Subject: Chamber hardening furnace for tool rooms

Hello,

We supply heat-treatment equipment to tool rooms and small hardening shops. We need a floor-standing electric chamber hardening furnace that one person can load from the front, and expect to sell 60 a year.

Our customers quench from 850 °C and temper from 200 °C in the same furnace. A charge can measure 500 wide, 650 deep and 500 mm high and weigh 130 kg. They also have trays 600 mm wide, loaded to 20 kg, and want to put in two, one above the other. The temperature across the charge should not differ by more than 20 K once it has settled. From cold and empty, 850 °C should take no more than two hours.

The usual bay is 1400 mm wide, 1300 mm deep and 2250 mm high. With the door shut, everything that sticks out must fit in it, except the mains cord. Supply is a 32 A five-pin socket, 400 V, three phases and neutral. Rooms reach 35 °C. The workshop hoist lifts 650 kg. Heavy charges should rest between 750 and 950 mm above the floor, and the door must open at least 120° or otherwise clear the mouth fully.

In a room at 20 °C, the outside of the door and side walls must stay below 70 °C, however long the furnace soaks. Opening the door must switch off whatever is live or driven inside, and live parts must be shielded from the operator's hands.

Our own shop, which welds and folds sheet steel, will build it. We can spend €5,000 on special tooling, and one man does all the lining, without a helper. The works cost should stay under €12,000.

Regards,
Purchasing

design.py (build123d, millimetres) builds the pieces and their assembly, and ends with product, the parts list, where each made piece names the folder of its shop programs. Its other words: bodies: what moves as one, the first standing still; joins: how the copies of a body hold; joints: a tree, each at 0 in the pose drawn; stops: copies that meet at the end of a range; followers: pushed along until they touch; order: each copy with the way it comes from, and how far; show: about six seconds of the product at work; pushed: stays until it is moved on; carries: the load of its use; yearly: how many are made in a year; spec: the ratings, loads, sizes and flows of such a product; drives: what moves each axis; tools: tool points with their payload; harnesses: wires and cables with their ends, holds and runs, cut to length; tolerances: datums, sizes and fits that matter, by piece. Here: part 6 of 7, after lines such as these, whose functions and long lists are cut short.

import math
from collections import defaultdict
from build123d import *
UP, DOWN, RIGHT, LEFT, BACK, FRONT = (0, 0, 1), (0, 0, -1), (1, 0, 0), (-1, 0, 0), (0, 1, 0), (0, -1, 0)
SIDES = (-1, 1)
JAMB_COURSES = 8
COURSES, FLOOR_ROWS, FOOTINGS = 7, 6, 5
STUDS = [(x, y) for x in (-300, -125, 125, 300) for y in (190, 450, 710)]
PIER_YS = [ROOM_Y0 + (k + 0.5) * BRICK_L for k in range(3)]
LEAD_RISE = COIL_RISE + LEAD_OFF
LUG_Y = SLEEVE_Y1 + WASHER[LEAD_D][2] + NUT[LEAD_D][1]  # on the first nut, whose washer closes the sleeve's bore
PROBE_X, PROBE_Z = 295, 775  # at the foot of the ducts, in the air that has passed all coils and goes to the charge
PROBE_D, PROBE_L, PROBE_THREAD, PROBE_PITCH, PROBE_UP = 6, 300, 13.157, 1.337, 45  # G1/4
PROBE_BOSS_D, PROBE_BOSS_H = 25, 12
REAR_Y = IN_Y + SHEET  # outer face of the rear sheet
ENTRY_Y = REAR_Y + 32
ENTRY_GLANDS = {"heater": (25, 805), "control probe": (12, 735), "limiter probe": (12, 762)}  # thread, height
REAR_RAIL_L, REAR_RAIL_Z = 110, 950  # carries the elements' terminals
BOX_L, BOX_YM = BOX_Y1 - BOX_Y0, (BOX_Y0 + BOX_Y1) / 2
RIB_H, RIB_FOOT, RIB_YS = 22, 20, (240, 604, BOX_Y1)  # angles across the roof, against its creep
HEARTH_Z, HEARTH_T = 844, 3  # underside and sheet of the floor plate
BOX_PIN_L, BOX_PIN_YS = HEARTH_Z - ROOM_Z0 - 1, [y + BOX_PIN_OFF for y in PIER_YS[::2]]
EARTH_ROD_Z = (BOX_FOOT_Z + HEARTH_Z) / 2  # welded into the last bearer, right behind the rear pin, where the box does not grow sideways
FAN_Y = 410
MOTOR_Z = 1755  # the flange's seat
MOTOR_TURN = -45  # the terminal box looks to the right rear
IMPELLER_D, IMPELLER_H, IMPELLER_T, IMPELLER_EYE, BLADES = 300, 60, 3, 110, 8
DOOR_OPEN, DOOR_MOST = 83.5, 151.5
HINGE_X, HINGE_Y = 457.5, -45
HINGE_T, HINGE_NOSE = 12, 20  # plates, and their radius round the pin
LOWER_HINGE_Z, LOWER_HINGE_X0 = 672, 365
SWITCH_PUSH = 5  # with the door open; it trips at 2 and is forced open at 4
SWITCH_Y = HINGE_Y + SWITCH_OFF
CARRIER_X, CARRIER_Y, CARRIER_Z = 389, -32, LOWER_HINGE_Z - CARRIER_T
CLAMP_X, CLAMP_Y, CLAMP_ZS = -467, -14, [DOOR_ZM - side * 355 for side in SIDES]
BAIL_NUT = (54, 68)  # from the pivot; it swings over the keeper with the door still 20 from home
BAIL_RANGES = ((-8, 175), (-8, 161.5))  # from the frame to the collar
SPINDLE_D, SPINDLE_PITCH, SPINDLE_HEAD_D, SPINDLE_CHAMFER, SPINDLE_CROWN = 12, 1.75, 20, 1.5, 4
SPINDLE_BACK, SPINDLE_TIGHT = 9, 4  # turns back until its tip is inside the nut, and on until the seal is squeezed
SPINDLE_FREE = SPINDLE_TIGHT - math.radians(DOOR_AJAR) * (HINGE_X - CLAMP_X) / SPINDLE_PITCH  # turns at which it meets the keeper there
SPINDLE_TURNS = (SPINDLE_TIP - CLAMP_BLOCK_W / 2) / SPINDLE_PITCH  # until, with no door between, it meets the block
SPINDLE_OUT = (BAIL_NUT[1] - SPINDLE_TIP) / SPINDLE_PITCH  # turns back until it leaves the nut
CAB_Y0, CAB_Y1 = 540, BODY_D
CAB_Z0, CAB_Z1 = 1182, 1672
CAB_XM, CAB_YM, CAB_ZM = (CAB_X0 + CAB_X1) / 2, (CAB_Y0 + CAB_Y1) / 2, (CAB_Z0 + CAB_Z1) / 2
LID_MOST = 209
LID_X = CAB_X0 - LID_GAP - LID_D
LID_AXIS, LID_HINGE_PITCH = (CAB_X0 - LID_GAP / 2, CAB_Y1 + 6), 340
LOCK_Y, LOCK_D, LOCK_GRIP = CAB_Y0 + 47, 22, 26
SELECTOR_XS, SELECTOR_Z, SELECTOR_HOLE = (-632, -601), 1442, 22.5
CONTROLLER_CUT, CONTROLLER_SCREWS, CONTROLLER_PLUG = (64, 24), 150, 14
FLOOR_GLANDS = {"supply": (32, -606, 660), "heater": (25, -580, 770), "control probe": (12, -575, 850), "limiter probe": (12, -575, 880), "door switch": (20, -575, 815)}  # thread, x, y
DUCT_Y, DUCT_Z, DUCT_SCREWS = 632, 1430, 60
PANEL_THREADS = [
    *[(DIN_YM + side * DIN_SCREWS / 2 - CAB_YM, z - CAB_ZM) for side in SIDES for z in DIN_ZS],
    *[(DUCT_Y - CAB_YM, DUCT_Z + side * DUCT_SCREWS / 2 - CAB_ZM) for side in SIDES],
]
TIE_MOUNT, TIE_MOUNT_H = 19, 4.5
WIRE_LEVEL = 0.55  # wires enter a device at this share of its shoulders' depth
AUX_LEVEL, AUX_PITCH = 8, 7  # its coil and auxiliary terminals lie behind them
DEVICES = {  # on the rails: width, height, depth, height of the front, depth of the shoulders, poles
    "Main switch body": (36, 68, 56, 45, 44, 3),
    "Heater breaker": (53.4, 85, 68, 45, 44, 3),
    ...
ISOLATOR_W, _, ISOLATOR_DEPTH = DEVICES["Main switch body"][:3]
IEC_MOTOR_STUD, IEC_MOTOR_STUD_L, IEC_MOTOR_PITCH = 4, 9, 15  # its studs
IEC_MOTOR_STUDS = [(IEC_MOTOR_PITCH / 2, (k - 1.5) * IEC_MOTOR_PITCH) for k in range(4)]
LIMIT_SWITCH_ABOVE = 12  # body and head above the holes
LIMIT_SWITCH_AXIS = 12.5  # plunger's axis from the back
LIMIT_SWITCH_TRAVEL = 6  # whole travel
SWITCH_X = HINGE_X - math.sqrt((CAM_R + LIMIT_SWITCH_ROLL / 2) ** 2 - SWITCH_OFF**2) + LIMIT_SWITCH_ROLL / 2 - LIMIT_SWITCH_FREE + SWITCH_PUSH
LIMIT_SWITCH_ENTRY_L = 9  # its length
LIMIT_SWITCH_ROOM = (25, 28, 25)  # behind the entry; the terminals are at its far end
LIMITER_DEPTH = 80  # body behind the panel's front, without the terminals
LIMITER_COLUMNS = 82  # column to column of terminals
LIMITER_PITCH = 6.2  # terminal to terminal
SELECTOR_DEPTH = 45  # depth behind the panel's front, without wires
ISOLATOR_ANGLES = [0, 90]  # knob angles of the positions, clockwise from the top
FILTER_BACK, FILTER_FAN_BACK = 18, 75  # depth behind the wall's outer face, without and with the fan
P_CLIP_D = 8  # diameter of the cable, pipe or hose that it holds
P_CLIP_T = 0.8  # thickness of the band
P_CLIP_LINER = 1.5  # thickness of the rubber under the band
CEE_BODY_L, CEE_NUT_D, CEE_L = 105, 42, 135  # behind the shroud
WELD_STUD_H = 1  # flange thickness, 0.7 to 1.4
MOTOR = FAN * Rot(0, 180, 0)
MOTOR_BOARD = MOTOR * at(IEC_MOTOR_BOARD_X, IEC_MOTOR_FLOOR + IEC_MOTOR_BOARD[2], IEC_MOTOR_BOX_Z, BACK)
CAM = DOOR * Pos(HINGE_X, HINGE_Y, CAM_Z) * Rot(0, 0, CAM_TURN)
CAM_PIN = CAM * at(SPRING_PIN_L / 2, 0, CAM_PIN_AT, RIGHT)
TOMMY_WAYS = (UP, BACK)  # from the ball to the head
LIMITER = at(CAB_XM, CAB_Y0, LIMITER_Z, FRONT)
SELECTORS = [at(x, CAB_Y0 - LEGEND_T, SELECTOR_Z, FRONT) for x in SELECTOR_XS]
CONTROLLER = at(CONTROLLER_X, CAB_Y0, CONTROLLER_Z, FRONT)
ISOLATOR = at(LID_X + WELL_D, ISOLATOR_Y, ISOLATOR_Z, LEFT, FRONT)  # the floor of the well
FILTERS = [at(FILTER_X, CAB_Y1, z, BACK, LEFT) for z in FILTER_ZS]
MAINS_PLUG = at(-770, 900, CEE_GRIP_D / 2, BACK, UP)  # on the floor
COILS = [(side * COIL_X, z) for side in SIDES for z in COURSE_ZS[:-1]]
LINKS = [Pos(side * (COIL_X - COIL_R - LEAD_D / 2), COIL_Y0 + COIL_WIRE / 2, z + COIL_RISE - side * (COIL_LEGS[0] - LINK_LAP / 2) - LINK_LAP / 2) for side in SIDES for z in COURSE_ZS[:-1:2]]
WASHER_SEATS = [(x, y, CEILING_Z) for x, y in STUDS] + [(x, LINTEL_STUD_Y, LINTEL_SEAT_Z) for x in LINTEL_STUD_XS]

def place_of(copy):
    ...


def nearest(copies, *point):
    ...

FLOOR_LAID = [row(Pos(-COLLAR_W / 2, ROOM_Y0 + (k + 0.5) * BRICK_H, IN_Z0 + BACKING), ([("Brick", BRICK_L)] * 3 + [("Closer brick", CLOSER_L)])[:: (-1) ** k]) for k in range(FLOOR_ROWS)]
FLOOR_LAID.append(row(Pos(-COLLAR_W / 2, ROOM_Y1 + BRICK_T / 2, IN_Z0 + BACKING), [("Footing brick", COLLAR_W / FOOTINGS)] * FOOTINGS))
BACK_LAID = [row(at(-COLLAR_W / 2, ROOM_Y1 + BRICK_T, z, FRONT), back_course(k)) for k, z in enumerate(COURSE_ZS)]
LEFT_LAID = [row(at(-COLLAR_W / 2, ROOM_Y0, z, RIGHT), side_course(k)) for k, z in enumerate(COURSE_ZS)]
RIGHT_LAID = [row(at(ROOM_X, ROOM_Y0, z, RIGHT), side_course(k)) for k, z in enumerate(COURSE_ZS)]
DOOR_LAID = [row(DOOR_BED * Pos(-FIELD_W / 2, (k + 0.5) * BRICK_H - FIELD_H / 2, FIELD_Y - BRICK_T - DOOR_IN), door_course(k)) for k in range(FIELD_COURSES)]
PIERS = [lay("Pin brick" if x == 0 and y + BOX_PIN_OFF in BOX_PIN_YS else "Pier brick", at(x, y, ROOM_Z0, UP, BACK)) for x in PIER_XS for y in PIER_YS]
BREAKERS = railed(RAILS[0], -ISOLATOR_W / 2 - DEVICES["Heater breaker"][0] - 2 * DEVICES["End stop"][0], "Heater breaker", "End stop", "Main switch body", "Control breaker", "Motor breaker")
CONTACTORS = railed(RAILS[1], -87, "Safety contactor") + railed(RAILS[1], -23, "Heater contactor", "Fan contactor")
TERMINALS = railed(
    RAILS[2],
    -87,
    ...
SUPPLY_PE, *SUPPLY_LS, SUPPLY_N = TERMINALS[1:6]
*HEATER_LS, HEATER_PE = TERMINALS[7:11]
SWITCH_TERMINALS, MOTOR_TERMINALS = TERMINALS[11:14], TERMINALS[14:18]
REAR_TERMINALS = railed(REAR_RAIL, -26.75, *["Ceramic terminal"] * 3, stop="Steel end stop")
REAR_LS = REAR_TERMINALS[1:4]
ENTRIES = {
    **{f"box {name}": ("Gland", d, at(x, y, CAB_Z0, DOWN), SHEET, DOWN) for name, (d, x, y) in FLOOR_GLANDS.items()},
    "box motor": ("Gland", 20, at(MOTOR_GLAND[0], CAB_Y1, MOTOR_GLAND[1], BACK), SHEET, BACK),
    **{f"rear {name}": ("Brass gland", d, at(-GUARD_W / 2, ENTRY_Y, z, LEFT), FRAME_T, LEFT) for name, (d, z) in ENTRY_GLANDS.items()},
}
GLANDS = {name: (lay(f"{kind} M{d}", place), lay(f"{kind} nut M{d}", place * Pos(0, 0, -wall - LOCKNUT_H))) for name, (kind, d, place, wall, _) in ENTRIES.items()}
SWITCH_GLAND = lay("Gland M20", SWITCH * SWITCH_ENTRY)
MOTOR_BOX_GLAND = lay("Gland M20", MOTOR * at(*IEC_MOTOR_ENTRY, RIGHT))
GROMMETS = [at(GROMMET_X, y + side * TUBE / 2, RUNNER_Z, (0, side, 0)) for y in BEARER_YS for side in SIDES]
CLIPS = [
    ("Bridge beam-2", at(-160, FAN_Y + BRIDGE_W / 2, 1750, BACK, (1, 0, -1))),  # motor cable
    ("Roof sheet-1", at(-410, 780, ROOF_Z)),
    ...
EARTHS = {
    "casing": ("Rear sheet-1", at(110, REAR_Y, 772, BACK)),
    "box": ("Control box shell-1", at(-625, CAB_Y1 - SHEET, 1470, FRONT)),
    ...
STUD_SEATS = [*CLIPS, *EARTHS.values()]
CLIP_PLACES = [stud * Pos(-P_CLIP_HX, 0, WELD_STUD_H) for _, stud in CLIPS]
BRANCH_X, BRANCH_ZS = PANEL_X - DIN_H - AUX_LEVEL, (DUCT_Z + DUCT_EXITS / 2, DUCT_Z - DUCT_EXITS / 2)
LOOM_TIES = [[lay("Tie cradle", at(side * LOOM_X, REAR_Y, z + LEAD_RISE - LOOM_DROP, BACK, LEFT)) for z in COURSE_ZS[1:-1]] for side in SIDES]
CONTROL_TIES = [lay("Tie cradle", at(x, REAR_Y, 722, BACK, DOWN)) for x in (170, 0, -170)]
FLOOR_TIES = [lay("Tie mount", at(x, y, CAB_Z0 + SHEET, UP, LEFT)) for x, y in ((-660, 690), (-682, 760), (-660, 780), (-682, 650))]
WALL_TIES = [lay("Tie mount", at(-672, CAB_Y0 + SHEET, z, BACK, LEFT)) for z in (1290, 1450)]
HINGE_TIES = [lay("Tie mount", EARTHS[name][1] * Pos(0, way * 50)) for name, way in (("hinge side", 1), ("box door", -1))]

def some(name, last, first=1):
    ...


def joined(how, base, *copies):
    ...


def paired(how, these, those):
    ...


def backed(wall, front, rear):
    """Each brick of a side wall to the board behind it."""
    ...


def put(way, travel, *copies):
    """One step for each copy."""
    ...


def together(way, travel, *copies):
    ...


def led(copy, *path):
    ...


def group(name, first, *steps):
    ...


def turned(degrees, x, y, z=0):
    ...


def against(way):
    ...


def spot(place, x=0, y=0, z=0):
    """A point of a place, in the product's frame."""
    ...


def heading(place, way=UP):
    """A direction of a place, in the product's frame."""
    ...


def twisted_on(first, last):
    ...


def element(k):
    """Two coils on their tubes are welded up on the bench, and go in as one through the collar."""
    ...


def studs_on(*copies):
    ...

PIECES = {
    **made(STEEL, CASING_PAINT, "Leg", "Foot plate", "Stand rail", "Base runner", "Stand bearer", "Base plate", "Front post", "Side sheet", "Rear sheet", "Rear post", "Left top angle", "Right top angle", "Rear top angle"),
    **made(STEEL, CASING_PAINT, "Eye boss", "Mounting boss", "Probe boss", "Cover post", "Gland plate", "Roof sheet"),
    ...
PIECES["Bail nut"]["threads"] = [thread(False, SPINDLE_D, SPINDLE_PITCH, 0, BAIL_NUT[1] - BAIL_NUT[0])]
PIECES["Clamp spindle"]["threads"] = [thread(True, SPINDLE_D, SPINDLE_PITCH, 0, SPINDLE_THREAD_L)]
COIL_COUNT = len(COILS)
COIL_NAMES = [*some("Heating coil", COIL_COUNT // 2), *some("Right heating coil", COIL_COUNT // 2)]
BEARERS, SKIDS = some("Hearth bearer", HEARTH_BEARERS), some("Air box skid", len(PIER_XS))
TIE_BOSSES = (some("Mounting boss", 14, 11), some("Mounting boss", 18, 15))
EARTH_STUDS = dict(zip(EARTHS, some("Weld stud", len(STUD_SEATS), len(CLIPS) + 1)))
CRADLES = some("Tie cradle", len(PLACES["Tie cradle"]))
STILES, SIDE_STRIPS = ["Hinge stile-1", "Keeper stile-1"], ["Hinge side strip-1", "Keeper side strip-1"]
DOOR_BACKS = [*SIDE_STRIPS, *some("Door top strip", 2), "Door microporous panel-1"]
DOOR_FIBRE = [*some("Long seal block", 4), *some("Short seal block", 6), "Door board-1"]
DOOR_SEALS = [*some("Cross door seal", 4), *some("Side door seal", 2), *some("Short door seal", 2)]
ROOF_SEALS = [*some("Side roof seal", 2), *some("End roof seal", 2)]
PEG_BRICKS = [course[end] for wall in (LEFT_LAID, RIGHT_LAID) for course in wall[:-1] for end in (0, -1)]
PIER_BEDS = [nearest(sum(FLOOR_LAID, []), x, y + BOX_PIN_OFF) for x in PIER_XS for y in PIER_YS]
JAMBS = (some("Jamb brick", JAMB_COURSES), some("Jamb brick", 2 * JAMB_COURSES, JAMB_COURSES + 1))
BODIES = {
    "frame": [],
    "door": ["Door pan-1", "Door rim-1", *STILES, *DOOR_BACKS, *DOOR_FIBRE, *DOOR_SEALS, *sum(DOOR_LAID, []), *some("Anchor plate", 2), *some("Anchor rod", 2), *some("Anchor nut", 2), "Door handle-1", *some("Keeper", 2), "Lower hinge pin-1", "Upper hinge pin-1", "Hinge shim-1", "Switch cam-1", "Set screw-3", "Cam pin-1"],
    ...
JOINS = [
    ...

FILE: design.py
    *joined("weld", "Rear sheet-1", *some("Rear post", 2), "Rear top angle-1", *some("Probe boss", 2), *some("Cover post", 4), "Gland plate-1", *some("Mounting boss", 10, 9), *CRADLES),
    *paired("weld", [seat for seat, _ in STUD_SEATS], some("Weld stud", len(STUD_SEATS))),
    *joined("glue", "Base plate-1", "Floor microporous panel-1", "Sill board-1"),
    ["Floor board-1", "Floor microporous panel-1", "glue"],
    *joined("glue", "Front frame-1", *some("Post microporous panel", 2)),
    *paired("glue", some("Frame seal", 2), some("Post microporous panel", 2)),
    *paired("glue", some("Side microporous panel", 4), some("Side sheet", 2) * 2),
    *paired("glue", some("Side board", 4), some("Side microporous panel", 4)),
    *joined("glue", "Rear microporous panel-1", "Rear sheet-1", "Rear board-1", "Earth rod packing-1"),
    *joined("glue", "Floor board-1", *sum(FLOOR_LAID, [])),
    *joined("glue", "Rear board-1", *sum(BACK_LAID, [])),
    *backed(LEFT_LAID, "Side board-1", "Side board-3"),
    *backed(RIGHT_LAID, "Side board-2", "Side board-4"),
    *paired("glue", PIERS, PIER_BEDS),
    *joined("glue", "Sill board-1", *some("Sill brick", 2)),
    *[join for k, jamb in enumerate(JAMBS, 1) for join in joined("glue", f"Side board-{k}", *jamb, f"Lintel brick-{k}")],
    *joined("glue", "Lintel board-1", *some("Lintel brick", 2)),
    *paired("glue", ROOF_SEALS, [*(wall[-1][1] for wall in (LEFT_LAID, RIGHT_LAID, BACK_LAID)), "Lintel brick-1"]),
    *paired("glue", some("Tube peg", 2 * COIL_COUNT), PEG_BRICKS),
    *[join for k in range(1, COIL_COUNT + 1) for join in paired("rests", [f"Support tube-{k}"] * 2, some("Tube peg", 2 * k, 2 * k - 1))],
    *paired("linked", COIL_NAMES, some("Support tube", COIL_COUNT)),
    *paired("weld", some("Lead-out", COIL_COUNT), COIL_NAMES),
    *paired("weld", some("Lead pin", COIL_COUNT), some("Lead-out", COIL_COUNT)),
    *[[f"Coil link-{k // 2 + 1}", name, "weld"] for k, name in enumerate(COIL_NAMES)],
    *joined("glue", "Rear microporous panel-1", *some("Lead sleeve", COIL_COUNT)),  # at the cold end only: they are drawn out to change an element
    *paired("glue", some("Probe sleeve", 2), (BACK_LAID[0][0], BACK_LAID[0][-1])),
    *joined("weld", "Roof sheet-1", *some("Bridge beam", 2)),
    *joined("weld", "Motor plate-1", *some("Bridge beam", 2)),
    *[join for k, bar in enumerate(["Left top angle-1", "Right top angle-1", *some("Bridge beam", 2)]) for join in joined("weld", bar, *some("Weld nut", 4 * k + 4, 4 * k + 1))],
    *joined("press", "Roof sheet-1", *some("Retainer nut", 3)),
    *joined("press", "Mounting plate-1", *some("Rail nut", len(PANEL_THREADS))),
    *joined("press", "Fan shaft pin-1", "Fan shaft-1", "Fan motor shaft-1"),  # it grips by its spring, and is drawn at the hole's size
    *joined("weld", "Impeller disc-1", "Impeller hub-1", *some("Impeller blade", BLADES)),
    *joined("weld", "Impeller shroud-1", *some("Impeller blade", BLADES)),
    *joined("weld", "Air box side-1", "Air box rim-1", "Air box roof-1", "Side baffle-1", *some("Shelf rail", 2), *BEARERS),
    *joined("weld", "Air box side-2", "Air box rim-1", "Air box roof-1", "Side baffle-2", *some("Shelf rail", 4, 3), *BEARERS),
    *joined("weld", "Air box roof-1", "Air box rim-1", "Top baffle-1", *some("Roof rib", len(RIB_YS)), *some("Inlet pin", 4)),
    *[join for skid in SKIDS for join in joined("weld", skid, "Air box rim-1", *BEARERS)],
    ["Skid collar-1", SKIDS[1], "weld"],
    ["Inlet plate-1", "Inlet ring-1", "weld"],
    ["Earth rod-1", BEARERS[-1], "weld"],  # all round, on both sides of the web
    *joined("weld", "Floor plate-1", *some("Floor edge", 2)),
    *paired("rests", [skid for skid in SKIDS for _ in PIER_YS], PIERS),
    *joined("rests", "Floor plate-1", *BEARERS),
    *[[f"Air box pin-{k}", nearest(PIER_BEDS, 0, y), "rests"] for k, y in enumerate(BOX_PIN_YS, 1)],
    *joined("weld", "Door pan-1", "Door rim-1", *STILES, "Door handle-1", *some("Keeper", 2), "Lower hinge pin-1", "Upper hinge pin-1"),
    *joined("weld", "Door rim-1", *STILES, *some("Keeper", 2)),
    *joined("glue", "Door pan-1", *DOOR_BACKS),
    *joined("glue", "Door microporous panel-1", *DOOR_FIBRE),
    *paired("glue", DOOR_SEALS, [*some("Long seal block", 4), *[f"Short seal block-{k}" for k in (2, 5, 1, 4)]]),
    *joined("glue", "Door board-1", *sum(DOOR_LAID, [])),
    *paired("weld", some("Anchor rod", 2), some("Anchor plate", 2)),
    *paired("press", some("Hinge bush", 2), ("Lower hinge plate-1", "Upper hinge plate-1")),  # sold oversize for H7, and drawn at the nominal size
    *joined("press", "Cam pin-1", "Switch cam-1", "Lower hinge pin-1"),  # it grips by its spring, and is drawn at the hole's size
    ["Switch guard-1", "Lower hinge plate-1", "weld"],
    *paired("weld", some("Bail strap", 4), ["Bail nut-1"] * 2 + ["Bail nut-2"] * 2),
    *paired("press", some("Tommy bar", 2), some("Clamp spindle", 2)),  # head and ball keep it captive
    *paired("snap", some("Clamp clip", 2), some("Clamp pin", 2)),
    *joined("weld", "Control box shell-1", "Control box top-1", "Control box floor-1", "Control box frame-1", "Lock catch-1", *some("Mounting boss", 8, 5), *some("Box hinge pin half", 2)),
    *joined("weld", "Control box door-1", "Handle well-1", *some("Box hinge socket half", 2)),
    *joined("press", "Handle well-1", *some("Well nut", 4)),
    *paired("snap", ("Filter fan-1", "Outlet filter-1"), ["Control box shell-1"] * 2),
    *joined("weld", "Control box frame-1", "Control box top-1", "Control box floor-1"),
    ["Control box gasket-1", "Control box frame-1", "glue"],
    *[[rail, copy, "clamp"] for rail, copies in zip([*some("Device rail", 3), "Terminal rail-1"], (BREAKERS, CONTACTORS, TERMINALS, REAR_TERMINALS)) for copy in copies if "stop" in copy],  # the devices between the stops have spring feet
    *paired("clamp", some("Selector contacts", 2), some("Selector head", 2)),
    ["Limiter clamp-1", "Limiter case-1", "clamp"],
    ["Duct cover-1", "Wiring duct-1", "snap"],
    *joined("glue", "Control box floor-1", *FLOOR_TIES),
    *joined("glue", "Control box shell-1", *WALL_TIES),
    *paired("glue", ("Control box shell-1", "Control box door-1"), HINGE_TIES),
]

CLAMP_NAMES = ("upper", "lower")
JOINTS = [
    {"name": "door", "type": "hinge", "on": "frame", "moves": "door", "at": [HINGE_X, HINGE_Y, LOWER_HINGE_Z + HINGE_T], "axis": UP, "range": [-DOOR_OPEN, DOOR_MOST - DOOR_OPEN]},
    {"name": "fan", "type": "hinge", "on": "frame", "moves": "fan", "at": [0, FAN_Y, MOTOR_Z], "axis": DOWN},
    *[{"name": f"{name} bail", "type": "hinge", "on": "frame", "moves": f"{name} bail", "at": [CLAMP_X, CLAMP_Y, z], "axis": UP, "range": swing} for name, z, swing in zip(CLAMP_NAMES, CLAMP_ZS, BAIL_RANGES)],
    *[{"name": f"{name} spindle", "type": "screw", "on": f"{name} bail", "moves": f"{name} spindle", "at": [CLAMP_X - BAIL_NUT[0], CLAMP_Y, z], "axis": RIGHT, "pitch": SPINDLE_PITCH, "range": [-round(360 * SPINDLE_OUT), round(360 * SPINDLE_TURNS)], "comes_out": True} for name, z in zip(CLAMP_NAMES, CLAMP_ZS)],
    {"name": "door switch", "type": "slide", "on": "frame", "moves": "switch plunger", "at": [SWITCH_X + LIMIT_SWITCH_ABOVE, SWITCH_Y, CARRIER_Z - LIMIT_SWITCH_AXIS], "axis": LEFT, "range": [-SWITCH_PUSH, LIMIT_SWITCH_TRAVEL - SWITCH_PUSH]},
    *[{"name": name, "type": "hinge", "on": "frame", "moves": name, "at": [x, CAB_Y0, SELECTOR_Z], "axis": BACK, "range": [0, 90]} for name, x in zip(("fan selector", "heat selector"), SELECTOR_XS)],
    {"name": "control box door", "type": "hinge", "on": "frame", "moves": "control box door", "at": [*LID_AXIS, CAB_ZM], "axis": DOWN, "range": [0, LID_MOST], "after": {"control box lock": 90}, "lifts_off": True},
    {"name": "control box lock", "type": "hinge", "on": "control box door", "moves": "lock tongue", "at": [LID_X, LOCK_Y, CAB_ZM], "axis": LEFT, "range": [0, 90]},
    {"name": "main switch", "type": "hinge", "on": "control box door", "moves": "main switch", "at": spot(ISOLATOR), "axis": RIGHT, "range": ISOLATOR_ANGLES},
    {"name": "main switch shaft", "type": "hinge", "on": "frame", "moves": "main switch shaft", "at": spot(place_of("Main switch body-1"), z=ISOLATOR_DEPTH), "axis": RIGHT, "range": ISOLATOR_ANGLES},
]

INTO_PAN = turned(DOOR_OPEN, *BACK)
ORDER = [
    {"put": ["Base plate-1"]},
    # Stand and casing
    *put(FRONT, 100, "Front frame-1"),
    *put(DOWN, 100, *some("Leg", 4), *some("Foot plate", 4), *some("Base runner", 2), *some("Stand bearer", 2)),
    *put(DOWN, 200, *some("Stand rail", 2)),
    *put(BACK, 1000, *some("Front post", 2), *some("Side sheet", 2), "Rear sheet-1", *some("Rear post", 2)),
    *group("left angle", "Left top angle-1", together(DOWN, 50, *some("Weld nut", 4))),
    *group("right angle", "Right top angle-1", together(DOWN, 50, *some("Weld nut", 8, 5))),
    *put(UP, 100, "@left angle", "@right angle", "Rear top angle-1"),
    *together(UP, 50, *some("Eye boss", 4)),
    *together(LEFT, 50, *some("Mounting boss", 4)),
    *together(RIGHT, 50, *TIE_BOSSES[0]),
    *together(LEFT, 50, *TIE_BOSSES[1]),
    *together(BACK, 50, *some("Probe boss", 2), *some("Cover post", 4), "Gland plate-1", *some("Mounting boss", 10, 9), *CRADLES),
    *studs_on(*some("Base runner", 2), *some("Stand bearer", 2), "Rear post-1", "Rear sheet-1"),
    *together(FRONT, 50, "Lower hinge plate-1", "Hinge block-1", *some("Clamp block", 2)),
    *put(DOWN, 30, "Switch guard-1"),
    # Lining
    *[step for k, side in enumerate(SIDES, 1) for step in led(f"Post microporous panel-{k}", (0, 100, 0), (-100 * side, 0, 0), (0, 0, 1100))],
    *[step for layer in ("microporous panel", "board") for k, (way, side) in enumerate([(way, side) for way in (1, -1) for side in SIDES], 1) for step in led(f"Side {layer}-{k}", (-100 * side, 0, 0), (0, 100 * way, 0), (0, 0, 1100))],
    *led("Rear microporous panel-1", (0, -100, 0), (0, 0, 1100)),
    *led("Rear board-1", (0, -100, 0), (0, 0, 1100)),
    *led("Sill board-1", (0, 100, 0), (0, 0, 1100)),
    *put(UP, 1100, "Floor microporous panel-1", "Floor board-1", *sum(FLOOR_LAID + BACK_LAID + LEFT_LAID + RIGHT_LAID, [])),
    *together(RIGHT, 20, *some("Locking washer", len(WASHER_SEATS) + 4, len(WASHER_SEATS) + 1)),
    *together(LEFT, 20, *some("Locking washer", len(WASHER_SEATS) + 8, len(WASHER_SEATS) + 5)),
    *together(RIGHT, 150, *some("Wall bolt", 4)),
    *together(LEFT, 150, *some("Wall bolt", 8, 5)),
    *together(RIGHT, 100, *some("Tube peg", COIL_COUNT)),
    *together(LEFT, 100, *some("Tube peg", 2 * COIL_COUNT, COIL_COUNT + 1)),
    *put(UP, 1000, *PIERS),
    *together(FRONT, 200, *some("Probe sleeve", 2)),
    *together(BACK, 350, *some("Thermocouple", 2)),
    # Collar and roof
    *put(FRONT, 150, *some("Sill brick", 2), *some("Jamb brick", 2 * JAMB_COURSES), *some("Lintel brick", 2)),
    *together(FRONT, 50, *some("Frame seal", 2)),
    *led("Lintel board-1", (0, 110, 0), (0, 0, 150)),
    *together(UP, 200, *some("Lintel stud", 2)),
    *twisted_on(len(STUDS) + 1, len(WASHER_SEATS)),
    *put(UP, 150, *ROOF_SEALS),
    *group(
        "roof",
        "Roof sheet-1",
        together(DOWN, 20, *some("Retainer nut", 3)),
        together(UP, 50, *some("Bridge beam", 2)),
        together(DOWN, 20, *some("Weld nut", 16, 9)),
        put(RIGHT, 650, "Motor plate-1"),
        studs_on("Roof sheet-1", "Bridge beam-2"),
        together(UP, 150, *some("Roof stud", len(STUDS))),
        put(DOWN, 200, "Roof microporous panel-1", "Upper roof board-1", "Lower roof board-1"),
        twisted_on(1, len(STUDS)),
    ),
    *put(UP, 200, "@roof"),
    *together(UP, 40, *some("Roof screw", 8), *some("Eye bolt", 4)),
    # Fan
    *put(UP, 300, "Shaft plug-1", "Shaft packing-1", "Packing retainer-1"),
    *together(UP, 150, *some("Retainer screw", 3), *some("Motor stud", 4)),
    *group(
        "fan drive",
        ["Fan motor housing-1", "Fan motor cowl-1", "Fan motor shaft-1", "Fan motor terminals-1"],
        put(DOWN, 60, "Fan shaft-1"),
        put(turned(MOTOR_TURN, *FRONT), 100, "Set screw-1"),
        put(turned(MOTOR_TURN, *RIGHT), 100, "Fan shaft pin-1"),
        put(DOWN, 300, "Cooling wheel-1"),
        put(turned(MOTOR_TURN, *RIGHT), 100, "Set screw-2"),
        put(turned(MOTOR_TURN, *BACK), 30, "Impeller key-1"),
    ),
    *put(UP, 350, "@fan drive"),
    *[step for name in ("washer", "nut") for k, way in enumerate((1, -1, -1, -1), 1) for step in led(f"Motor {name}-{k}", (0, 0, 12), (150 * way, 0, 0), (0, 0, 100))],
    *put(LEFT, 500, "Bridge cover-1"),
    *put(RIGHT, 500, "Bridge cover-2"),
    *together(UP, 30, *some("Bridge screw", 8)),
    # Elements
    *[step for k in range(1, len(LINKS) + 1) for step in element(k)],
    *together(BACK, 200, *some("Lead sleeve", COIL_COUNT)),
    *together(BACK, 40, *some("Terminal washer", COIL_COUNT)),
    *together(BACK, 40, *some("Terminal nut", COIL_COUNT)),
    # Air-guide box
    *group(
        "air box",
        "Air box rim-1",
        together(BACK, 50, *some("Air box side", 2)),
        together(DOWN, 80, *BEARERS),
        together(DOWN, 50, *SKIDS),
        put(UP, 60, "Skid collar-1"),
        put(BACK, 50, "Earth rod-1"),
        together(BACK, 800, *some("Shelf rail", 4)),
        put(UP, 80, "Air box roof-1", "Top baffle-1"),
        together(BACK, 700, *some("Side baffle", 2)),
        together(UP, 80, *some("Roof rib", len(RIB_YS)), *some("Inlet pin", 4)),
    ),
    *put(FRONT, 1000, "@air box"),
    *together(UP, 120, *some("Air box pin", 2)),
    *put(BACK, 100, "Earth rod packing-1"),
    *put(BACK, 40, "Earth rod nut-1"),
    *group("impeller", "Impeller disc-1", put(DOWN, 50, "Impeller hub-1"), together(DOWN, 50, *some("Impeller blade", BLADES)), put(DOWN, 30, "Impeller shroud-1")),
    *led("@impeller", (0, 0, -130), (0, -650, 0)),  # through the hatch
    *put(DOWN, 60, "Impeller washer-1", "Impeller nut-1", "Impeller lock nut-1"),
    *group("inlet", "Inlet plate-1", put(UP, 60, "Inlet ring-1")),
    *led("@inlet", (0, 0, -80), (0, -700, 0)),
    *together(DOWN, 20, *some("Inlet washer", 4)),
    {"put": some("Split pin", 4), "in_place": "opened"},
    *group("floor plate", "Floor plate-1", put(LEFT, 30, "Floor edge-1"), put(RIGHT, 30, "Floor edge-2")),
    *put(FRONT, 900, "@floor plate"),
    # Door
    *[step for k in (1, 2) for step in group(f"anchor {k}", f"Anchor plate-{k}", put(turned(DOOR_OPEN, *FRONT), 30, f"Anchor rod-{k}"))],
    *group(
        "door",
        "Door pan-1",
        together(INTO_PAN, 100, *STILES),
        put(INTO_PAN, 50, "Door rim-1"),
        together(turned(DOOR_OPEN, *LEFT), 50, "Door handle-1", *some("Keeper", 2)),
        together(turned(DOOR_OPEN, *RIGHT), 50, "Lower hinge pin-1", "Upper hinge pin-1"),
        *[led(strip, turned(DOOR_OPEN, 50 * side, 0), turned(DOOR_OPEN, 0, 120)) for strip, side in zip(SIDE_STRIPS, SIDES)],
        *[led(f"Door top strip-{k}", (0, 0, -50 * side), turned(DOOR_OPEN, 0, 120)) for k, side in enumerate(SIDES, 1)],
        put(INTO_PAN, 150, "Door microporous panel-1", *DOOR_FIBRE, *sum(DOOR_LAID, []), "@anchor 1", "@anchor 2", *DOOR_SEALS),
        together(turned(DOOR_OPEN, *FRONT), 30, *some("Anchor nut", 2)),
    ),
    *put(UP, 30, "Hinge bush-1"),
    *led("@door", (0, 0, 45), (0, -200, 0)),
    *put(UP, 40, "Hinge shim-1"),
    *group("upper hinge", "Upper hinge plate-1", put(DOWN, 30, "Hinge bush-2")),
    *put(UP, 40, "@upper hinge"),
    *together(UP, 40, *some("Hinge washer", 2)),
    *together(UP, 40, *some("Hinge bolt", 2)),
    *put(DOWN, 40, "Switch cam-1"),
    *put(heading(CAM, FRONT), 30, "Set screw-3"),
    *put(heading(CAM_PIN, DOWN), 60, "Cam pin-1"),
    *group("door switch", "Switch carrier-1", together(DOWN, 50, "Door switch body-1", "Door switch plunger-1"), together(DOWN, 60, *some("Switch screw", 2))),
    *put(LEFT, 80, "@door switch"),
    *together(DOWN, 50, *some("Carrier washer", 2)),
    *together(DOWN, 50, *some("Carrier screw", 2)),
    *put(LEFT, 30, SWITCH_GLAND),
    # Clamps
    *[step for k in (1, 2) for step in group(f"bail {k}", f"Bail nut-{k}", put(DOWN, 30, f"Bail strap-{2 * k - 1}"), put(UP, 30, f"Bail strap-{2 * k}"))],
    *put(LEFT, 80, "@bail 1", "@bail 2"),
    *together(UP, 60, *some("Clamp pin", 2)),
    *together(FRONT, 30, *some("Clamp clip", 2)),
    *[step for k, way in enumerate(TOMMY_WAYS, 1) for step in group(f"spindle {k}", f"Clamp spindle-{k}", put(way, 70, f"Tommy bar-{k}"), put(against(way), 30, f"Ball knob-{k}"))],
    *put(LEFT, 50, "@spindle 1", "@spindle 2"),
    # Control box
    *group(
        "control box",
        "Control box shell-1",
        together(LEFT, 200, *some("Mounting boss", 8, 5), "Lock catch-1"),
        put(UP, 30, "Control box top-1"),
        put(DOWN, 30, "Control box floor-1"),
        put(LEFT, 30, "Control box frame-1"),
        together(BACK, 30, *some("Box hinge pin half", 2)),
        studs_on("Control box shell-1"),
    ),
    *put(LEFT, 50, "Heat shield-1", "@control box"),
    *together(LEFT, 200, *some("Mounting bolt", 4)),
    *group("switchgear", "Mounting plate-1", together(RIGHT, 20, *some("Rail nut", len(PANEL_THREADS))), together(LEFT, 30, *some("Device rail", 3), "Wiring duct-1"), together(LEFT, 60, *some("Rail screw", 8)), put(BACK, 250, *BREAKERS[:3]), together(BACK, 250, "Main switch body-1", "Main switch shaft-1"), put(BACK, 250, *BREAKERS[4:], *CONTACTORS, *TERMINALS)),
    *put(LEFT, 250, "@switchgear"),
    *together(LEFT, 200, *some("Mounting bolt", 8, 5)),
    *[step for name, (gland, nut) in GLANDS.items() for way in [ENTRIES[name][-1]] for step in put(way, 30, gland) + put(against(way), 12, nut)],
    *together(FRONT, 50, "Controller case-1", "Controller display-1", "Controller keypad-1", "Controller switch field-1", "Controller rocker-1"),
    *together(BACK, 20, *some("Controller screw", 2)),
    *put(FRONT, 120, "Limiter case-1"),
    *put(BACK, 85, "Limiter clamp-1"),
    *together(FRONT, 30, *some("Legend plate", 2)),
    *together(FRONT, 40, *some("Selector head", 2), *some("Selector handle", 2)),
    *together(BACK, 25, *some("Selector nut", 2)),
    *together(BACK, 25, *some("Selector contacts", 2)),
    *put(BACK, 100, "Filter fan-1", "Outlet filter-1"),
    # Wiring
    *group("element terminals", "Terminal rail-1", put(RIGHT, 120, *REAR_TERMINALS)),
    *put(BACK, 60, "@element terminals"),
    *together(BACK, 60, *some("Mounting bolt", 10, 9)),
    *[step for k, place in enumerate(GROMMETS, 1) for step in put(heading(place), 20, f"Grommet-{k}")],
    *together(UP, 20, *FLOOR_TIES),
    *together(BACK, 20, *WALL_TIES),
    *put(FRONT, 20, HINGE_TIES[0]),
    *put(heading(MOTOR, RIGHT), 30, MOTOR_BOX_GLAND),
    *put(UP, 50, "Mains plug-1"),
    *[step for k, (_, stud) in enumerate(CLIPS, 1) for step in together(heading(stud), 20, f"Cable clip-{k}", f"Cable clip liner-{k}") + put(heading(stud), 20, f"Clip nut-{k}")],
    *together(BACK, 40, *some("Conical washer", COIL_COUNT)),
    *together(BACK, 40, *some("Terminal nut", 2 * COIL_COUNT, COIL_COUNT + 1)),
    *put(BACK, 20, "Earth lock washer-1", "Earth nut-1", "Earth lock washer-5", "Earth nut-5", "Earth rod nut-2"),
    *put(FRONT, 20, "Earth lock washer-2", "Earth nut-2"),
    *together(heading(MOTOR_BOARD), 40, *some("Lug nut", 4)),
    # Covers
    *put(heading(MOTOR_BOARD), 30, "Terminal box lid-1"),
    *together(heading(MOTOR_BOARD), 30, *some("Lid screw", 4)),
    *put(DOWN, 30, "Door switch cover-1", "Lid screw-5"),
    *put(LEFT, 150, "Duct cover-1"),
    *group("terminal cover", "Terminal cover-1", studs_on("Terminal cover-1"), put(FRONT, 20, "Earth lock washer-7", "Earth nut-7")),
    *put(BACK, 20, "Earth lock washer-6", "Earth nut-6"),
    *put(BACK, 100, "@terminal cover"),
    *together(BACK, 30, *some("Cover screw", 4)),
    *put(LEFT, 30, "Control box gasket-1"),
    *group("well", "Handle well-1", together(RIGHT, 20, *some("Well nut", 4))),
    *group("control box door", "Control box door-1", put(RIGHT, 40, "@well"), together(BACK, 30, *some("Box hinge socket half", 2)), put(LEFT, 40, "Lock housing-1"), put(RIGHT, 40, "Lock nut-1", "Lock tongue-1"), studs_on("Control box door-1"), put(RIGHT, 20, "Earth lock washer-4", "Earth nut-4", HINGE_TIES[1])),
    *put(FRONT, 20, "Earth lock washer-3", "Earth nut-3"),
    *led("@control box door", (0, 0, 32), (-100, 0, 0)),
    *together(LEFT, 70, "Main switch plate-1", "Main switch knob-1"),
    *together(LEFT, 50, *some("Main switch screw", 4)),
]


#
# Supply: 400 V 3N 50 Hz, 30 A, from a CEE plug by a rubber cable 5 x 6 mm2, through terminals to the main switch of 40 A.
# Heaters: 19.2 kW, 27.8 A; breaker B32, safety contactor, heater contactor, silicone cable 4 x 6 mm2, wires of 6 mm2 to six elements of 13.9 A, a star of three on each wall, without neutral.
# Fan motor: 0.75 kW, 1.9 A; motor breaker, fan contactor, silicone cable 4 x 1.5 mm2.
# Control: 230 V, 0.3 A, from L1 through a breaker C6 to controller, limiter and the box's filter fan, and through the door switch (cable 3 x 1.5 mm2) to both selectors.
#   Fan contactor's coil: door switch, fan selector, motor breaker's auxiliary contact.
#   Run-on: above 150 C the controller's alarm relay bridges the fan selector, so that wheel and cowl go on cooling the motor.
#   Safety contactor's coil: door switch, heat selector, fan contactor's auxiliary contact, limiter.
#   Heater contactor's coil: the same chain, then the controller's relay.
# Sensors: one type K probe for the controller and one for the limiter, each on its own compensating cable.
# Earth: the terminal rail, a stud each in the box, on its door, on the casing and on the terminal cover, a core each to motor and door switch, and a rod welded to the air box, which a broken coil could touch.
# No clamp takes more than two wires; they are of one size, in a twin ferrule.
# The lead-outs warm the terminal room to about 80 C: it has ceramic terminals, silicone wire in glass silk, and stainless ties.

HEATER_AMPS, FAN_AMPS, CONTROL_AMPS = 27.8, 1.9, 0.3
LINE_AMPS = HEATER_AMPS + FAN_AMPS + CONTROL_AMPS
COLOURS = ("brown", "black", "grey")
PHASES = (1, 2, 3)
PE = "green-yellow"


def end(copy, point, out, by="ferrule", **more):
    return {"on": copy, "by": by, "at": list(point), "out": list(out), **more}

def poles(copy, way, aux=False):
    """The upper or lower terminals of a device on a rail, numbered along the rail."""
    width, height, _, _, shoulder, count = DEVICES[copy.rsplit("-", 1)[0]]
    place = place_of(copy)
    x, y, z = spot(place, z=AUX_LEVEL if aux else WIRE_LEVEL * shoulder)
    return end(copy, (x, y, z + way[2] * height / 2), way, row=heading(place, RIGHT), pitch=AUX_PITCH if aux else width / count)


def block(copies, way):
    """The same for single terminals side by side, numbered as they are listed."""
    pins = [poles(copy, way)["at"] for copy in copies]
    middle = [round(sum(values) / len(pins), 2) for values in zip(*pins)]
    return {**poles(copies[1], way), "at": middle, "pins": {str(k): pin for k, pin in enumerate(pins, 1)}}


def earth_lug(name, out):
    stud = EARTHS[name][1]
    return end(EARTH_STUDS[name], spot(stud, z=WELD_STUD_H), out, "ring M5", row=heading(stud))


def lead_lug(k):
    x, z = COILS[k - 1]
    return end(f"Lead-out-{k}", (x, LUG_Y, z + LEAD_RISE), LEFT if x > 0 else RIGHT, "ring M5", row=BACK)


def motor_lugs():
    pins = {str(k): spot(MOTOR_BOARD, x, y) for k, (x, y) in enumerate(IEC_MOTOR_STUDS, 1)}
    return end("Fan motor terminals-1", spot(MOTOR_BOARD, IEC_MOTOR_PITCH / 2), heading(MOTOR_BOARD, RIGHT), "ring M4", row=heading(MOTOR_BOARD), pins=pins)


def in_gland(copy):
    return {"by": copy, "at": spot(place_of(copy), z=10), "along": heading(place_of(copy))}


def in_clips(first, last):
    lift = P_CLIP_T + P_CLIP_LINER + P_CLIP_D / 2
    return {f"clip {k}": {"by": f"Cable clip liner-{k}", "at": spot(CLIP_PLACES[k - 1], z=lift), "along": heading(CLIP_PLACES[k - 1], BACK)} for k in range(first, last + 1)}


def tied(copy, d):
    return {"tie": copy, "at": spot(place_of(copy), z=TIE_MOUNT_H + d / 2), "along": heading(place_of(copy), BACK)}


def stripped(point, along):
    return {"by": "strip", "at": list(point), "along": list(along)}


def dressed(*via):
    return {"via": list(via), "dressed": True}


def sleeved(*via):
    """In glass-silk sleeving, against the heat of the terminal room."""
    return {**dressed(*via), "cover": "white sleeve"}


def three(net, a, b, size, amps):
    return [[f"{net}{k}", f"{a}.{k}", f"{b}.{k}", f"{size} {colour}", amps] for k, colour in zip(PHASES, COLOURS)]


def cable(kind, d, a, b, *cores):
    """Cores are (net, colour, amps), on like pins at both ends."""
    return {"kind": kind, "d": d, "from": a, "to": b, "cores": [[net, str(k), str(k), colour, amps] for k, (net, colour, amps) in enumerate(cores, 1)]}


def cores(net, amps):
    return [(f"{net}{k}", colour, amps) for k, colour in zip(PHASES, COLOURS)]


def link(name, net, a, b, amps, *via):
    """Three phases of 6 mm2 from one device to the next."""
    return {"name": name, "after": WIRED, "ends": {"a": a, "b": b}, "runs": [dressed("a", *via, "b")], "wires": three(net, "a", "b", "6 mm2", amps)}


def limiter_poles(side):
    return end("Limiter case-1", spot(LIMITER, side * LIMITER_COLUMNS / 2, 0, 2 - LIMITER_DEPTH), BACK, row=UP, pitch=LIMITER_PITCH)


def controller_poles(x):
    return end("Controller case-1", spot(CONTROLLER, x, 0, -CONTROLLER_PLUG), BACK, row=RIGHT, pitch=5.08)


def selector_pole(k, way):
    return end(f"Selector contacts-{k}", spot(SELECTORS[k - 1], 0, 20 * way[2], 8 - SELECTOR_DEPTH), way)


def probe_cable(name, k, instrument, cradles, holds, *via):
    tail = (SIDES[k - 1] * PROBE_X, REAR_Y + PROBE_BOSS_H + PROBE_UP, PROBE_Z)
    return {
        "name": f"{name.capitalize()} probe cable",
        "after": WIRED,
        "ends": {"probe": end(f"Thermocouple-{k}", tail, BACK, "lead"), "input": instrument},
        "holds": {"rear": in_gland(GLANDS[f"rear {name} probe"][0]), "box": in_gland(GLANDS[f"box {name} probe"][0]), **{f"cradle {n}": tied(copy, 4) for n, copy in enumerate(cradles, 1)}, **holds},
        "runs": [["probe", *via, "input"]],
        "cables": [cable("2x0.22 silicone cable, type K compensating", 4, "probe", "input", (f"{name} K+", "green", 0), (f"{name} K-", "white", 0))],
    }


WIRED = f"Clip nut-{len(CLIPS)}"
LOOMS = dict(zip("lr", SIDES))  # left and right wall
LEADS = range(1, COURSES)
TRUNK = {"upper": BRANCH_ZS[0], "lower": BRANCH_ZS[1]}
HARNESSES = [
    {
        "name": "Supply cable",
        "after": WIRED,
        "ends": {"plug": end("Mains plug-1", spot(MAINS_PLUG, z=-CEE_L), FRONT, "lead"), "strip": stripped((*FLOOR_GLANDS["supply"][1:], CAB_Z0 + 40), UP), "x": block([*SUPPLY_LS, SUPPLY_N], DOWN), "pe": poles(SUPPLY_PE, DOWN)},
        "holds": {"box": in_gland(GLANDS["box supply"][0])},
        "runs": [["plug", 1275, [-770, 670, 70], [-770, 635, 200], [-758, 638, 400], [-718, 640, 540], [-660, 640, 680], [-632, 640, 860], "box", 50, "strip"], dressed("strip", 0, "x"), dressed("strip", 0, [-602, 645, 1246], [-585, 618, 1235], [-556, 625, 1218], [-552, 672, 1225], "pe")],  # the earth core is the longest
        "cables": [cable("5x6 rubber cable", 16, "plug", "strip", *cores("L", LINE_AMPS), ("N", "blue", CONTROL_AMPS), ("PE", PE, 0))],
        "wires": [*three("L", "strip", "x", "6 mm2", LINE_AMPS), ["N", "strip.4", "x.4", "6 mm2 blue", CONTROL_AMPS], ["PE", "strip.5", "pe.1", f"6 mm2 {PE}"]],
    },
    link("Main switch feed", "L", block(SUPPLY_LS, UP), poles("Main switch body-1", DOWN), LINE_AMPS, 0, [-575, 694, 1348], [-620, 705, 1352], [-642, 727, 1385], [-642, 735, 1480], [-618, 750, 1512], [-580, 750, 1513]),
    {
        "name": "Breaker feed",
        "after": WIRED,
        "ends": {"main": poles("Main switch body-1", UP), "heater": poles("Heater breaker-1", UP), "motor": poles("Motor breaker-1", UP), "control": poles("Control breaker-1", UP)},
        "holds": {"y1": {"at": [-562, 722, 1650], "along": BACK}, "y2": {"at": [-562, 750, 1650], "along": BACK}},
        "runs": [dressed("heater", 0, "y1", 0, "y2", 0, "motor"), dressed("y1", 0, "main"), dressed("y2", 0, "control")],
        "wires": [*three("1L", "main", "heater", "6 mm2", LINE_AMPS), *three("1L", "heater", "motor", "6 mm2", FAN_AMPS + CONTROL_AMPS), ["1L1", "motor.1", "control.1", "6 mm2 brown", CONTROL_AMPS]],
    },
    link("Safety contactor feed", "2L", poles("Heater breaker-1", DOWN), poles("Safety contactor-1", UP), HEATER_AMPS, 0),
    link("Heater contactor feed", "3L", poles("Safety contactor-1", DOWN), poles("Heater contactor-1", UP), HEATER_AMPS, 0, [-588, 711, 1362], [-604, 727, 1385], [-604, 727, 1475], [-588, 743, 1498]),
    link("Heater terminal feed", "H", poles("Heater contactor-1", DOWN), block(HEATER_LS, UP), HEATER_AMPS, 0),
    {
        "name": "Fan contactor feed",
        "after": WIRED,
        "ends": {"a": poles("Motor breaker-1", DOWN), "b": poles("Fan contactor-1", UP)},
        "runs": [dressed("a", 0, "b")],
        "wires": three("4L", "a", "b", "1.5 mm2", FAN_AMPS),
    },
    {
        "name": "Motor terminal feed",
        "after": WIRED,
        "ends": {"a": poles("Fan contactor-1", DOWN), "b": block(MOTOR_TERMINALS[:3], UP)},
        "runs": [dressed("a", 0, "b")],
        "wires": three("M", "a", "b", "1.5 mm2", FAN_AMPS),
    },
    {
        "name": "Control loom",
        "after": WIRED,
        "ends": {
            "breaker": poles("Control breaker-1", DOWN),
            "n": poles(SUPPLY_N, UP),
            "door": block(SWITCH_TERMINALS[:2], UP),
            "limiter": limiter_poles(1),
            "controller": controller_poles(12),
            "fan in": selector_pole(1, UP),
            "fan out": selector_pole(1, DOWN),
            "heat in": selector_pole(2, UP),
            "heat out": selector_pole(2, DOWN),
            "safety coil": poles("Safety contactor-1", UP, aux=True),
            "heater coil": poles("Heater contactor-1", UP, aux=True),
            "fan coil": poles("Fan contactor-1", UP, aux=True),
            "fan aux": poles("Fan contactor-1", DOWN, aux=True),
            "motor aux": poles("Motor breaker-1", DOWN, aux=True),
            "box fan": end("Filter fan-1", spot(FILTERS[0], -54, 45, -FILTER_FAN_BACK), FRONT, row=UP, pitch=6),
        },
        "holds": {
            **{name: {"at": [BRANCH_X, DUCT_Y, z], "along": BACK} for name, z in TRUNK.items()},
            **{f"u{k}": {"at": [BRANCH_X, y, BRANCH_ZS[0]], "along": BACK} for k, y in enumerate((672, 736, 782), 1)},
            **{f"d{k}": {"at": [BRANCH_X, y, BRANCH_ZS[1]], "along": BACK} for k, y in enumerate((680, 755), 1)},
        },
        "runs": [
            {"via": ["upper", 0, "lower"], "in": "Wiring duct-1"},
            dressed("upper", 0, "u1", 0, "u2", 0, "u3", 0, "fan coil"),
            dressed("u1", 0, "safety coil"),
            dressed("u2", 0, "heater coil"),
            dressed("u2", 0, "breaker"),
            dressed("u3", 0, "motor aux"),
            dressed("upper", 0, [-548, 636, 1545], [-558, 645, 1568], "limiter"),
            dressed("upper", 0, [-550, 600, 1500], [-590, 580, 1490], "heat in"),
            dressed("upper", 0, [-550, 600, 1500], [-620, 580, 1495], "fan in"),
            dressed("lower", 0, "d1", 0, "d2", 0, "fan aux"),
            dressed("d1", 0, "n"),
            dressed("d2", 0, "door"),
            dressed("d2", 0, "box fan"),
            dressed("lower", 0, [-550, 600, 1360], [-595, 578, 1390], "heat out"),
            dressed("lower", 0, [-550, 600, 1360], [-625, 578, 1385], "fan out"),
            dressed("lower", 0, [-548, 630, 1318], [-575, 600, 1297], "controller"),
        ],
        "wires": [
            *[["N", a, b, "1 mm2 blue", CONTROL_AMPS] for a, b in (("n.1", "controller.2"), ("controller.2", "limiter.2"), ("limiter.2", "safety coil.2"), ("safety coil.2", "heater coil.2"), ("heater coil.2", "fan coil.2"), ("n.1", "box fan.2"))],
            *[
                [net, a, b, "1 mm2 red", CONTROL_AMPS]
                for net, a, b in (
                    ("CONTROL", "breaker.1", "limiter.1"),
                    ("CONTROL", "limiter.1", "controller.1"),
                    ("CONTROL", "breaker.1", "door.1"),
                    ("CONTROL", "door.1", "box fan.1"),
                    ("DOOR SHUT", "door.2", "heat in.1"),
                    ("DOOR SHUT", "heat in.1", "fan in.1"),
                    ("DOOR SHUT", "fan in.1", "controller.5"),
                    ("FAN ON", "controller.6", "fan out.1"),
                    ("FAN ON", "fan out.1", "motor aux.1"),
                    ("FAN COIL", "motor aux.2", "fan coil.1"),
                    ("HEAT ON", "heat out.1", "fan aux.1"),
                    ("FAN RUNS", "fan aux.2", "limiter.3"),
                    ("SAFE", "limiter.4", "safety coil.1"),
                    ("SAFE", "limiter.4", "controller.3"),
                    ("HEAT", "controller.4", "heater coil.1"),
                )
            ],
        ],
    },
    {
        "name": "Heater cable",
        "after": WIRED,
        "ends": {
            "x": block(HEATER_LS, DOWN),
            "box pe": poles(HEATER_PE, DOWN),
            "strip": stripped((*FLOOR_GLANDS["heater"][1:], CAB_Z0 + 14), UP),
            "far strip": stripped((-130, ENTRY_Y, ENTRY_GLANDS["heater"][1]), RIGHT),
            "rear x": block(REAR_LS, DOWN),
            "pe": earth_lug("casing", LEFT),
        },
        "holds": {"box": in_gland(GLANDS["box heater"][0]), "rear": in_gland(GLANDS["rear heater"][0])},
        "runs": [
            dressed("x", 0, "strip"),
            dressed("box pe", 0, [-558, 776, 1246], [-590, 792, 1250], [-630, 790, 1250], [-630, 762, 1246], [-586, 768, 1236], "strip"),  # the earth core is the longest at both ends
            ["strip", 24, "box", 515, [-578, 785, 1010], [-556, 850, 880], [-510, 922, 815], "rear", 310, "far strip"],
            sleeved("far strip", 0, [-80, ENTRY_Y, 815], [-35, 942, 865], "rear x"),
            dressed("far strip", 0, [-85, 932, 785], [-30, 922, 755], [40, 915, 765], "pe"),
        ],
        "cables": [cable("4x6 grey silicone cable", 14, "strip", "far strip", *cores("H", HEATER_AMPS), ("PE", PE, 0))],
        "wires": [
            *three("H", "x", "strip", "6 mm2", HEATER_AMPS),
            *three("H", "far strip", "rear x", "6 mm2", HEATER_AMPS),
            *[["PE", a, b, f"6 mm2 {PE}"] for a, b in (("box pe.1", "strip.4"), ("far strip.4", "pe.1"))],
        ],
    },
    {
        "name": "Element loom",
        "after": WIRED,
        "ends": {
            "x": block(REAR_LS, UP),
            **{f"{wall}{k}": lead_lug(n * len(LEADS) + k) for n, wall in enumerate(LOOMS) for k in LEADS},
        },
        "holds": {
            "y": {"at": [0, 945, REAR_RAIL_Z + 55], "along": UP},
            **{f"{wall} tie 1": {"at": [side * 200, 922, 862], "along": (side, 0, 0)} for wall, side in LOOMS.items()},
            **{f"{wall} tie {k}": tied(copy, 12) for wall, ties in zip(LOOMS, LOOM_TIES) for k, copy in enumerate(ties, 2)},
        },
        "runs": [
            sleeved("x", 0, "y"),
            *[sleeved("y", 0, [side * 45, 940, 1037], [side * 105, 930, 990], [side * 145, 924, 890], f"{wall} tie 1") for wall, side in LOOMS.items()],
            *[sleeved(f"{wall} tie {k - 1}", 0, f"{wall} tie {k}") for wall in LOOMS for k in LEADS[1:]],
            *[sleeved(f"{wall} tie {3 if k == 2 else k}", 0, f"{wall}{k}") for wall in LOOMS for k in LEADS],  # the star's wire leaves the second lead-out upward
        ],
        "wires": [
            *[[f"H{k}", f"x.{k}", f"{wall}{2 * k - 1}.1", f"6 mm2 silicone {colour}", HEATER_AMPS / 2] for wall in LOOMS for k, colour in zip(PHASES, COLOURS)],
            *[[f"STAR {wall}", f"{wall}{k}.1", f"{wall}{k + 2}.1", "6 mm2 silicone white", HEATER_AMPS / 2] for wall in LOOMS for k in (2, 4)],
        ],
    },
    {
        "name": "Motor cable",
        "after": WIRED,
        "ends": {"motor": motor_lugs(), "x": block(MOTOR_TERMINALS, DOWN)},
        "holds": {"entry": in_gland(MOTOR_BOX_GLAND), **in_clips(1, 4), "box": in_gland(GLANDS["box motor"][0])},
        "runs": [["motor", 65, "entry", 238, [-24, 555, 1848], [-91, 556, 1820], "clip 1", 425, [-260, 552, 1700], [-380, 630, 1682], "clip 2", 345, [-435, 900, 1682], [-475, 945, 1630], "clip 3", 146, "clip 4", 255, [-500, 950, 1290], [-530, 990, 1235], "box", 150, "x"]],
        "cables": [cable("4x1.5 black silicone cable", 8, "x", "motor", *cores("M", FAN_AMPS), ("PE", PE, 0))],
    },
    {
        "name": "Door switch cable",
        "after": WIRED,
        "ends": {"switch": end("Door switch body-1", spot(place_of(SWITCH_GLAND), z=-LIMIT_SWITCH_ENTRY_L - LIMIT_SWITCH_ROOM[1]), LEFT, row=BACK, pitch=7), "x": block(SWITCH_TERMINALS, DOWN)},
        "holds": {"entry": in_gland(SWITCH_GLAND), **in_clips(5, 10), "box": in_gland(GLANDS["box door switch"][0])},
        "runs": [["switch", 42, "entry", 190, [280, -24, 642], [280, 0, 610], "clip 5", 280, [295, 230, 604], "clip 6", 282, "clip 7", 430, [-190, 262, 606], [-270, 240, 610], *map(spot, GROMMETS[:2]), "clip 8", 395, *map(spot, GROMMETS[2:]), "clip 9", 312, [-313, 915, 605], [-340, 955, 610], [-410, 940, 642], "clip 10", 505, [-545, 905, 800], [-572, 840, 1000], "box", 112, "x"]],
        "cables": [cable("3x1.5 black silicone cable", 8, "x", "switch", ("CONTROL", "brown", CONTROL_AMPS), ("DOOR SHUT", "black", CONTROL_AMPS), ("PE", PE, 0))],
    },
    probe_cable("limiter", 1, limiter_poles(-1), [], {"floor": tied(FLOOR_TIES[1], 4), "front": tied(FLOOR_TIES[3], 4), "low": tied(WALL_TIES[0], 4), "high": tied(WALL_TIES[1], 4)}, 175, [-312, 981, 773], [-375, 945, 764], "rear", 515, [-520, 942, 775], [-565, 925, 880], [-575, 890, 1030], "box", 235, [-600, 875, 1225], [-665, 835, 1205], "floor", 111, "front", 170, [-680, 595, 1200], [-675, 560, 1235], "low", 162, "high", 245, [-674, 570, 1510], [-672, 660, 1550]),
    probe_cable("control", 2, controller_poles(-19), CONTROL_TIES, {"floor": tied(FLOOR_TIES[2], 4), "front": tied(FLOOR_TIES[0], 4)}, 200, [291, 981, 757], [275, 950, 726], [225, 920, 722], "cradle 1", 172, "cradle 2", 172, "cradle 3", 285, [-290, 924, 724], "rear", 555, [-525, 945, 750], [-578, 920, 870], [-582, 865, 1030], "box", 175, [-600, 848, 1222], [-648, 825, 1205], "floor", 91, "front", 195, [-640, 620, 1230], [-622, 595, 1285]),
    {
        "name": "Box earth",
        "after": WIRED,
        "ends": {"x": poles(SUPPLY_PE, UP), "stud": earth_lug("box", DOWN)},
        "runs": [dressed("x", 0, [-572, 672, 1345], [-605, 668, 1338], [-622, 700, 1320], [-630, 785, 1328], [-630, 818, 1390], [-625, 880, 1408], "stud")],
        "wires": [["PE", "x.1", "stud.1", f"6 mm2 {PE}"]],
    },
    {
        "name": "Air box earth",
        "after": WIRED,
        "ends": {"rod": end("Earth rod-1", (0, LUG_Y, EARTH_ROD_Z), RIGHT, "ring M6", row=BACK), "stud": earth_lug("air box", DOWN)},
        "runs": [sleeved("rod", 0, [66, 925, 830], "stud")],  # the bend follows the rod's growth
        "wires": [["PE", "rod.1", "stud.1", f"6 mm2 silicone {PE}"]],
    },
    {
        "name": "Cover earth",
        "after": WIRED,
        "ends": {"casing": earth_lug("under cover", DOWN), "cover": earth_lug("cover", DOWN)},
        "runs": [sleeved("casing", 0, [-70, 925, 1230], [-60, 940, 1070], [60, 950, 1070], [70, 965, 1230], "cover")],  # slack to lift the cover off and reach the nut
        "wires": [["PE", "casing.1", "cover.1", f"6 mm2 silicone {PE}"]],
    },
    {
        "name": "Box door earth",
        "after": "@control box door",
        "ends": {"box": earth_lug("hinge side", UP), "door": earth_lug("box door", DOWN)},
        "holds": {"box tie": tied(HINGE_TIES[0], 5), "door tie": tied(HINGE_TIES[1], 5)},
        "runs": [dressed("box", 0, "box tie"), {"via": ["box tie", 240, [-690, 870, 1390], "door tie"], "cover": "spiral"}, dressed("door tie", 0, "door")],
        "wires": [["PE", "box.1", "door.1", f"2.5 mm2 flex {PE}"]],
    },
]

BACKED_OFF, TOUCHING, CLAMPED = -360 * SPINDLE_BACK, round(360 * SPINDLE_FREE), 360 * SPINDLE_TIGHT
product = {
    "name": "Forced-air chamber hardening furnace",
    "yearly": 60,
    "pieces": PIECES,
    "bodies": BODIES,
    "joins": JOINS,
    "joints": JOINTS,
    "stops": [
        {"joint": "door", "at": -DOOR_OPEN, "between": ["Side door seal-2", "Jamb brick-4"]},  # a soft stop: the whole seal, squeezed by the clamps
        {"joint": "door", "at": DOOR_MOST - DOOR_OPEN, "between": ["Door pan-1", "Front frame-1"]},
        *[{"joint": f"{name} spindle", "at": round(360 * SPINDLE_TURNS), "between": [f"Clamp spindle-{k}", f"Clamp block-{k}"]} for k, name in enumerate(CLAMP_NAMES, 1)],
    ],
    "followers": [
        {"joint": "door switch", "between": ["Door switch plunger-1", "Switch cam-1"], "toward": -1},
        {"joint": "main switch shaft", "between": ["Main switch shaft-1", "Main switch knob-1"], "pushed": True},  # by the handle's fork
    ],
    "drives": [{"joint": "fan", "by": ["Fan motor housing-1", "Fan motor shaft-1"], "rated": 5.1, "peak": 11, "speed": 1400 * 6, "brake": False}],
    "tools": [{"on": "Floor plate-1", "at": [0, BOX_YM, HEARTH_Z + HEARTH_T], "payload_kg": 150}],
    "carries": [{"on": ["Floor plate-1"], "newtons": 1500}, *[{"on": [f"Shelf rail-{k}", f"Shelf rail-{k + 2}"], "newtons": 250} for k in (1, 2)]],
